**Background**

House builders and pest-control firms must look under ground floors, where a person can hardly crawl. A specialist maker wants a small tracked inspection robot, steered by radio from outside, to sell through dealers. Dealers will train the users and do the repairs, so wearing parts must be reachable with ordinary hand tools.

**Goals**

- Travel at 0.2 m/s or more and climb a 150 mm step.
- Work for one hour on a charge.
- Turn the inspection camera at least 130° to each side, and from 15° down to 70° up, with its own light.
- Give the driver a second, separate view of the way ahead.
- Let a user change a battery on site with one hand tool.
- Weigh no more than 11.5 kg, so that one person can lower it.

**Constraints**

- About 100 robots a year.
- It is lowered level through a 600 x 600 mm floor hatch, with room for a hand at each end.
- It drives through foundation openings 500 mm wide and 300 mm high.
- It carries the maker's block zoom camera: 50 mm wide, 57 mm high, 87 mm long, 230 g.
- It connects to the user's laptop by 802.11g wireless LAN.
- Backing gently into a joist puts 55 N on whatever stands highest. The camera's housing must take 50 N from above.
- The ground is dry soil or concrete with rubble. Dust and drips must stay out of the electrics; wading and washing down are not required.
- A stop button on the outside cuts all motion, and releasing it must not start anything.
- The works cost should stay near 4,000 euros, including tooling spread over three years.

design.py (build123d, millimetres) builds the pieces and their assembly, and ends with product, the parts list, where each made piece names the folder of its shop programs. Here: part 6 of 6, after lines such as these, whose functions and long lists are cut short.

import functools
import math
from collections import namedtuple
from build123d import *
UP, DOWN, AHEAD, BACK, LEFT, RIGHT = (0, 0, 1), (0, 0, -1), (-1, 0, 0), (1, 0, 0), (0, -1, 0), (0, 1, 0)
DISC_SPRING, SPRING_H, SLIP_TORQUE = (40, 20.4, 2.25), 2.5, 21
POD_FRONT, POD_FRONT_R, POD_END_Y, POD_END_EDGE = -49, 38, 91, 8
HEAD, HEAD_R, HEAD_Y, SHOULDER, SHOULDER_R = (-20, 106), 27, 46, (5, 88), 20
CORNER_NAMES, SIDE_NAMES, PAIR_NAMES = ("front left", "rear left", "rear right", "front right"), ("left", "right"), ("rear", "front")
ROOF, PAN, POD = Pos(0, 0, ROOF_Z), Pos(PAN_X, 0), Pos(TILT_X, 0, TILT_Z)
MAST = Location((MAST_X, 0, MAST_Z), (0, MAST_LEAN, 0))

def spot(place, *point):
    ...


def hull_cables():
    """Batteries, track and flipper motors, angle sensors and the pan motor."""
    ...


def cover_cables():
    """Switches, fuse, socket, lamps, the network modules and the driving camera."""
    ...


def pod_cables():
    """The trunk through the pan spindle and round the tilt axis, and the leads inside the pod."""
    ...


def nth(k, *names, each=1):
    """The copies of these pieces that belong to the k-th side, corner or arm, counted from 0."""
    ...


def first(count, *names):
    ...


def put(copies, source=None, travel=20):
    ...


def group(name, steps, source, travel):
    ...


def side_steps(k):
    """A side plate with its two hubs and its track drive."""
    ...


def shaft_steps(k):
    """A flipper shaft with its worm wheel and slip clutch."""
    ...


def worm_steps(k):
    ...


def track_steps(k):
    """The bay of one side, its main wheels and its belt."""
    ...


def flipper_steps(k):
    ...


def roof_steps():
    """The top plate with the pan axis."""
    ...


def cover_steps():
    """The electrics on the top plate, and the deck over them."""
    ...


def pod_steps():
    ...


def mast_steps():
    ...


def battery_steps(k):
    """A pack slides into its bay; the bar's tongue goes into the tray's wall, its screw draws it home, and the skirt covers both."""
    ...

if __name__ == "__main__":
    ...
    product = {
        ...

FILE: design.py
        # Rails, all made on the main board:
        #   28.8 V, 10 A: two lithium-ion packs in series, through the fuse and the main switch; the charging socket joins behind the fuse, through a diode
        #   28.8 V drive rail, 10.4 A with every driver at its limit and both brakes open: through a 16 A relay, whose coil the stop button and the controller both can cut.
        #     The relay holds itself in from this rail, so it stays out when the button is released, until the controller gives a new start pulse;
        #     the controller reads the rail back, and finds a welded contact. The bulk capacitors lie ahead of the relay and charge through a resistor
        #   12 V, 1 A (0.65 A used): zoom camera, driving camera, video encoder;  12 V, 1 A (0.5 A): three lamps and the relays' coils
        #   5 V, 1 A (0.8 A): controller, access point, distance sensor, encoders, angle sensors, tilt sensor, pilot lamp
        # Motors: one DRV8871 each, pulsed to 24 V. The worms hold the flippers. Two changeover relays drop with the drive rail and short the
        # track motors, and their spring-applied brakes shut. One transistor on that rail, pulsed to 24 V, opens both brakes (0.25 A each) to drive
        #   track motors (1.25 A, limited to 2.9 A) with their encoders and brakes: an eight-core lead each, through the bay grommets
        #   flipper motors (1.25 A, limited to 1.9 A): two wires each; their angle sensors: a three-core lead each, to analogue inputs
        #   pan motor (0.1 A, limited to 0.18 A) with the encoder that gives its speed: a five-core lead; the pan angle sensor: a three-core lead,
        #     to an analogue input; tilt motor and tilt angle sensor likewise, through the pod board and the trunk
        # The fourteen-core trunk also carries the zoom camera's supply, commands and video, the distance sensor and the pod's lamp.
        # Packs, fuse and switch have two AWG 16 cores each, on 10 A plugs of three kinds; the two packs are alike, and may change places.
        # Stop button, socket, side lamps, pilot lamp, driving camera and both network modules have a lead each to the main board.
        "cables": [*hull_cables(), *cover_cables(), *pod_cables()],
        "order": [
            *side_steps(0), *shaft_steps(0), *shaft_steps(1), *group("right side", side_steps(1), RIGHT, 150),
            *group("belly", [put(["Belly plate-1"]), put(first(2, "Belly seal"), UP)], DOWN, 20), put(first(8, "Belly screw"), DOWN), *worm_steps(0), *worm_steps(1),
            *group("roof", roof_steps(), UP, 90), put(first(8, "Top screw"), UP),
            *group("nose", [put(["Nose-1"]), put(nth(0, "End insert", each=2), UP, 8), put(first(2, "Nose strip"), AHEAD)], AHEAD, 80),
            {"group": "tail", "steps": [put(["Tail-1"]), put(nth(1, "End insert", each=2), UP, 8)]}, {"put": ["@tail"], "path": [[20, 0, 0], [0, 0, -4], [90, 0, 0]]},
            put(first(4, "End screw"), UP), put(first(4, "Chin screw"), DOWN),
            *track_steps(0), *track_steps(1), *[step for k in range(4) for step in flipper_steps(k)], *cover_steps(), *pod_steps(), *mast_steps(),
            *battery_steps(0), *battery_steps(1),
        ],
        "show": [
            {"light": True, "seconds": 0.3},
            {"move": {"left track": 360, "right track": 360, "front flippers": 25, "rear flippers": -25, "mast fold": 70}, "seconds": 1.4},
            {"move": {"left track": 720, "right track": 0, "front flippers": -47, "rear flippers": 0, "mast fold": 0}, "seconds": 1.4},
            {"move": {"pan": 70, "tilt": 65, "front flippers": 0}, "seconds": 1.2},
            {"move": {"pan": -90, "tilt": -10}, "seconds": 1.4},
            {"move": {"pan": 0, "tilt": 0}, "seconds": 0.8},
        ],
        "spec": {"size": [500, 337, None], "grams": 11500, "volts": 28.8, "run_hours": 1,
                 "loads": [*[{"joint": f"{name} flippers", "newton_metres": SLIP_TORQUE} for name in PAIR_NAMES],
                           {"on": "Mast shell-1", "newtons": 55, "way": list(AHEAD), "at": spot(MAST, HEAD[0], 0, HEAD[1])},  # backing into a joist
                           {"on": "Pod upper shell-1", "newtons": 50, "way": list(DOWN), "at": spot(POD, POD_FRONT, 0, POD_FRONT_R)}]},
    }
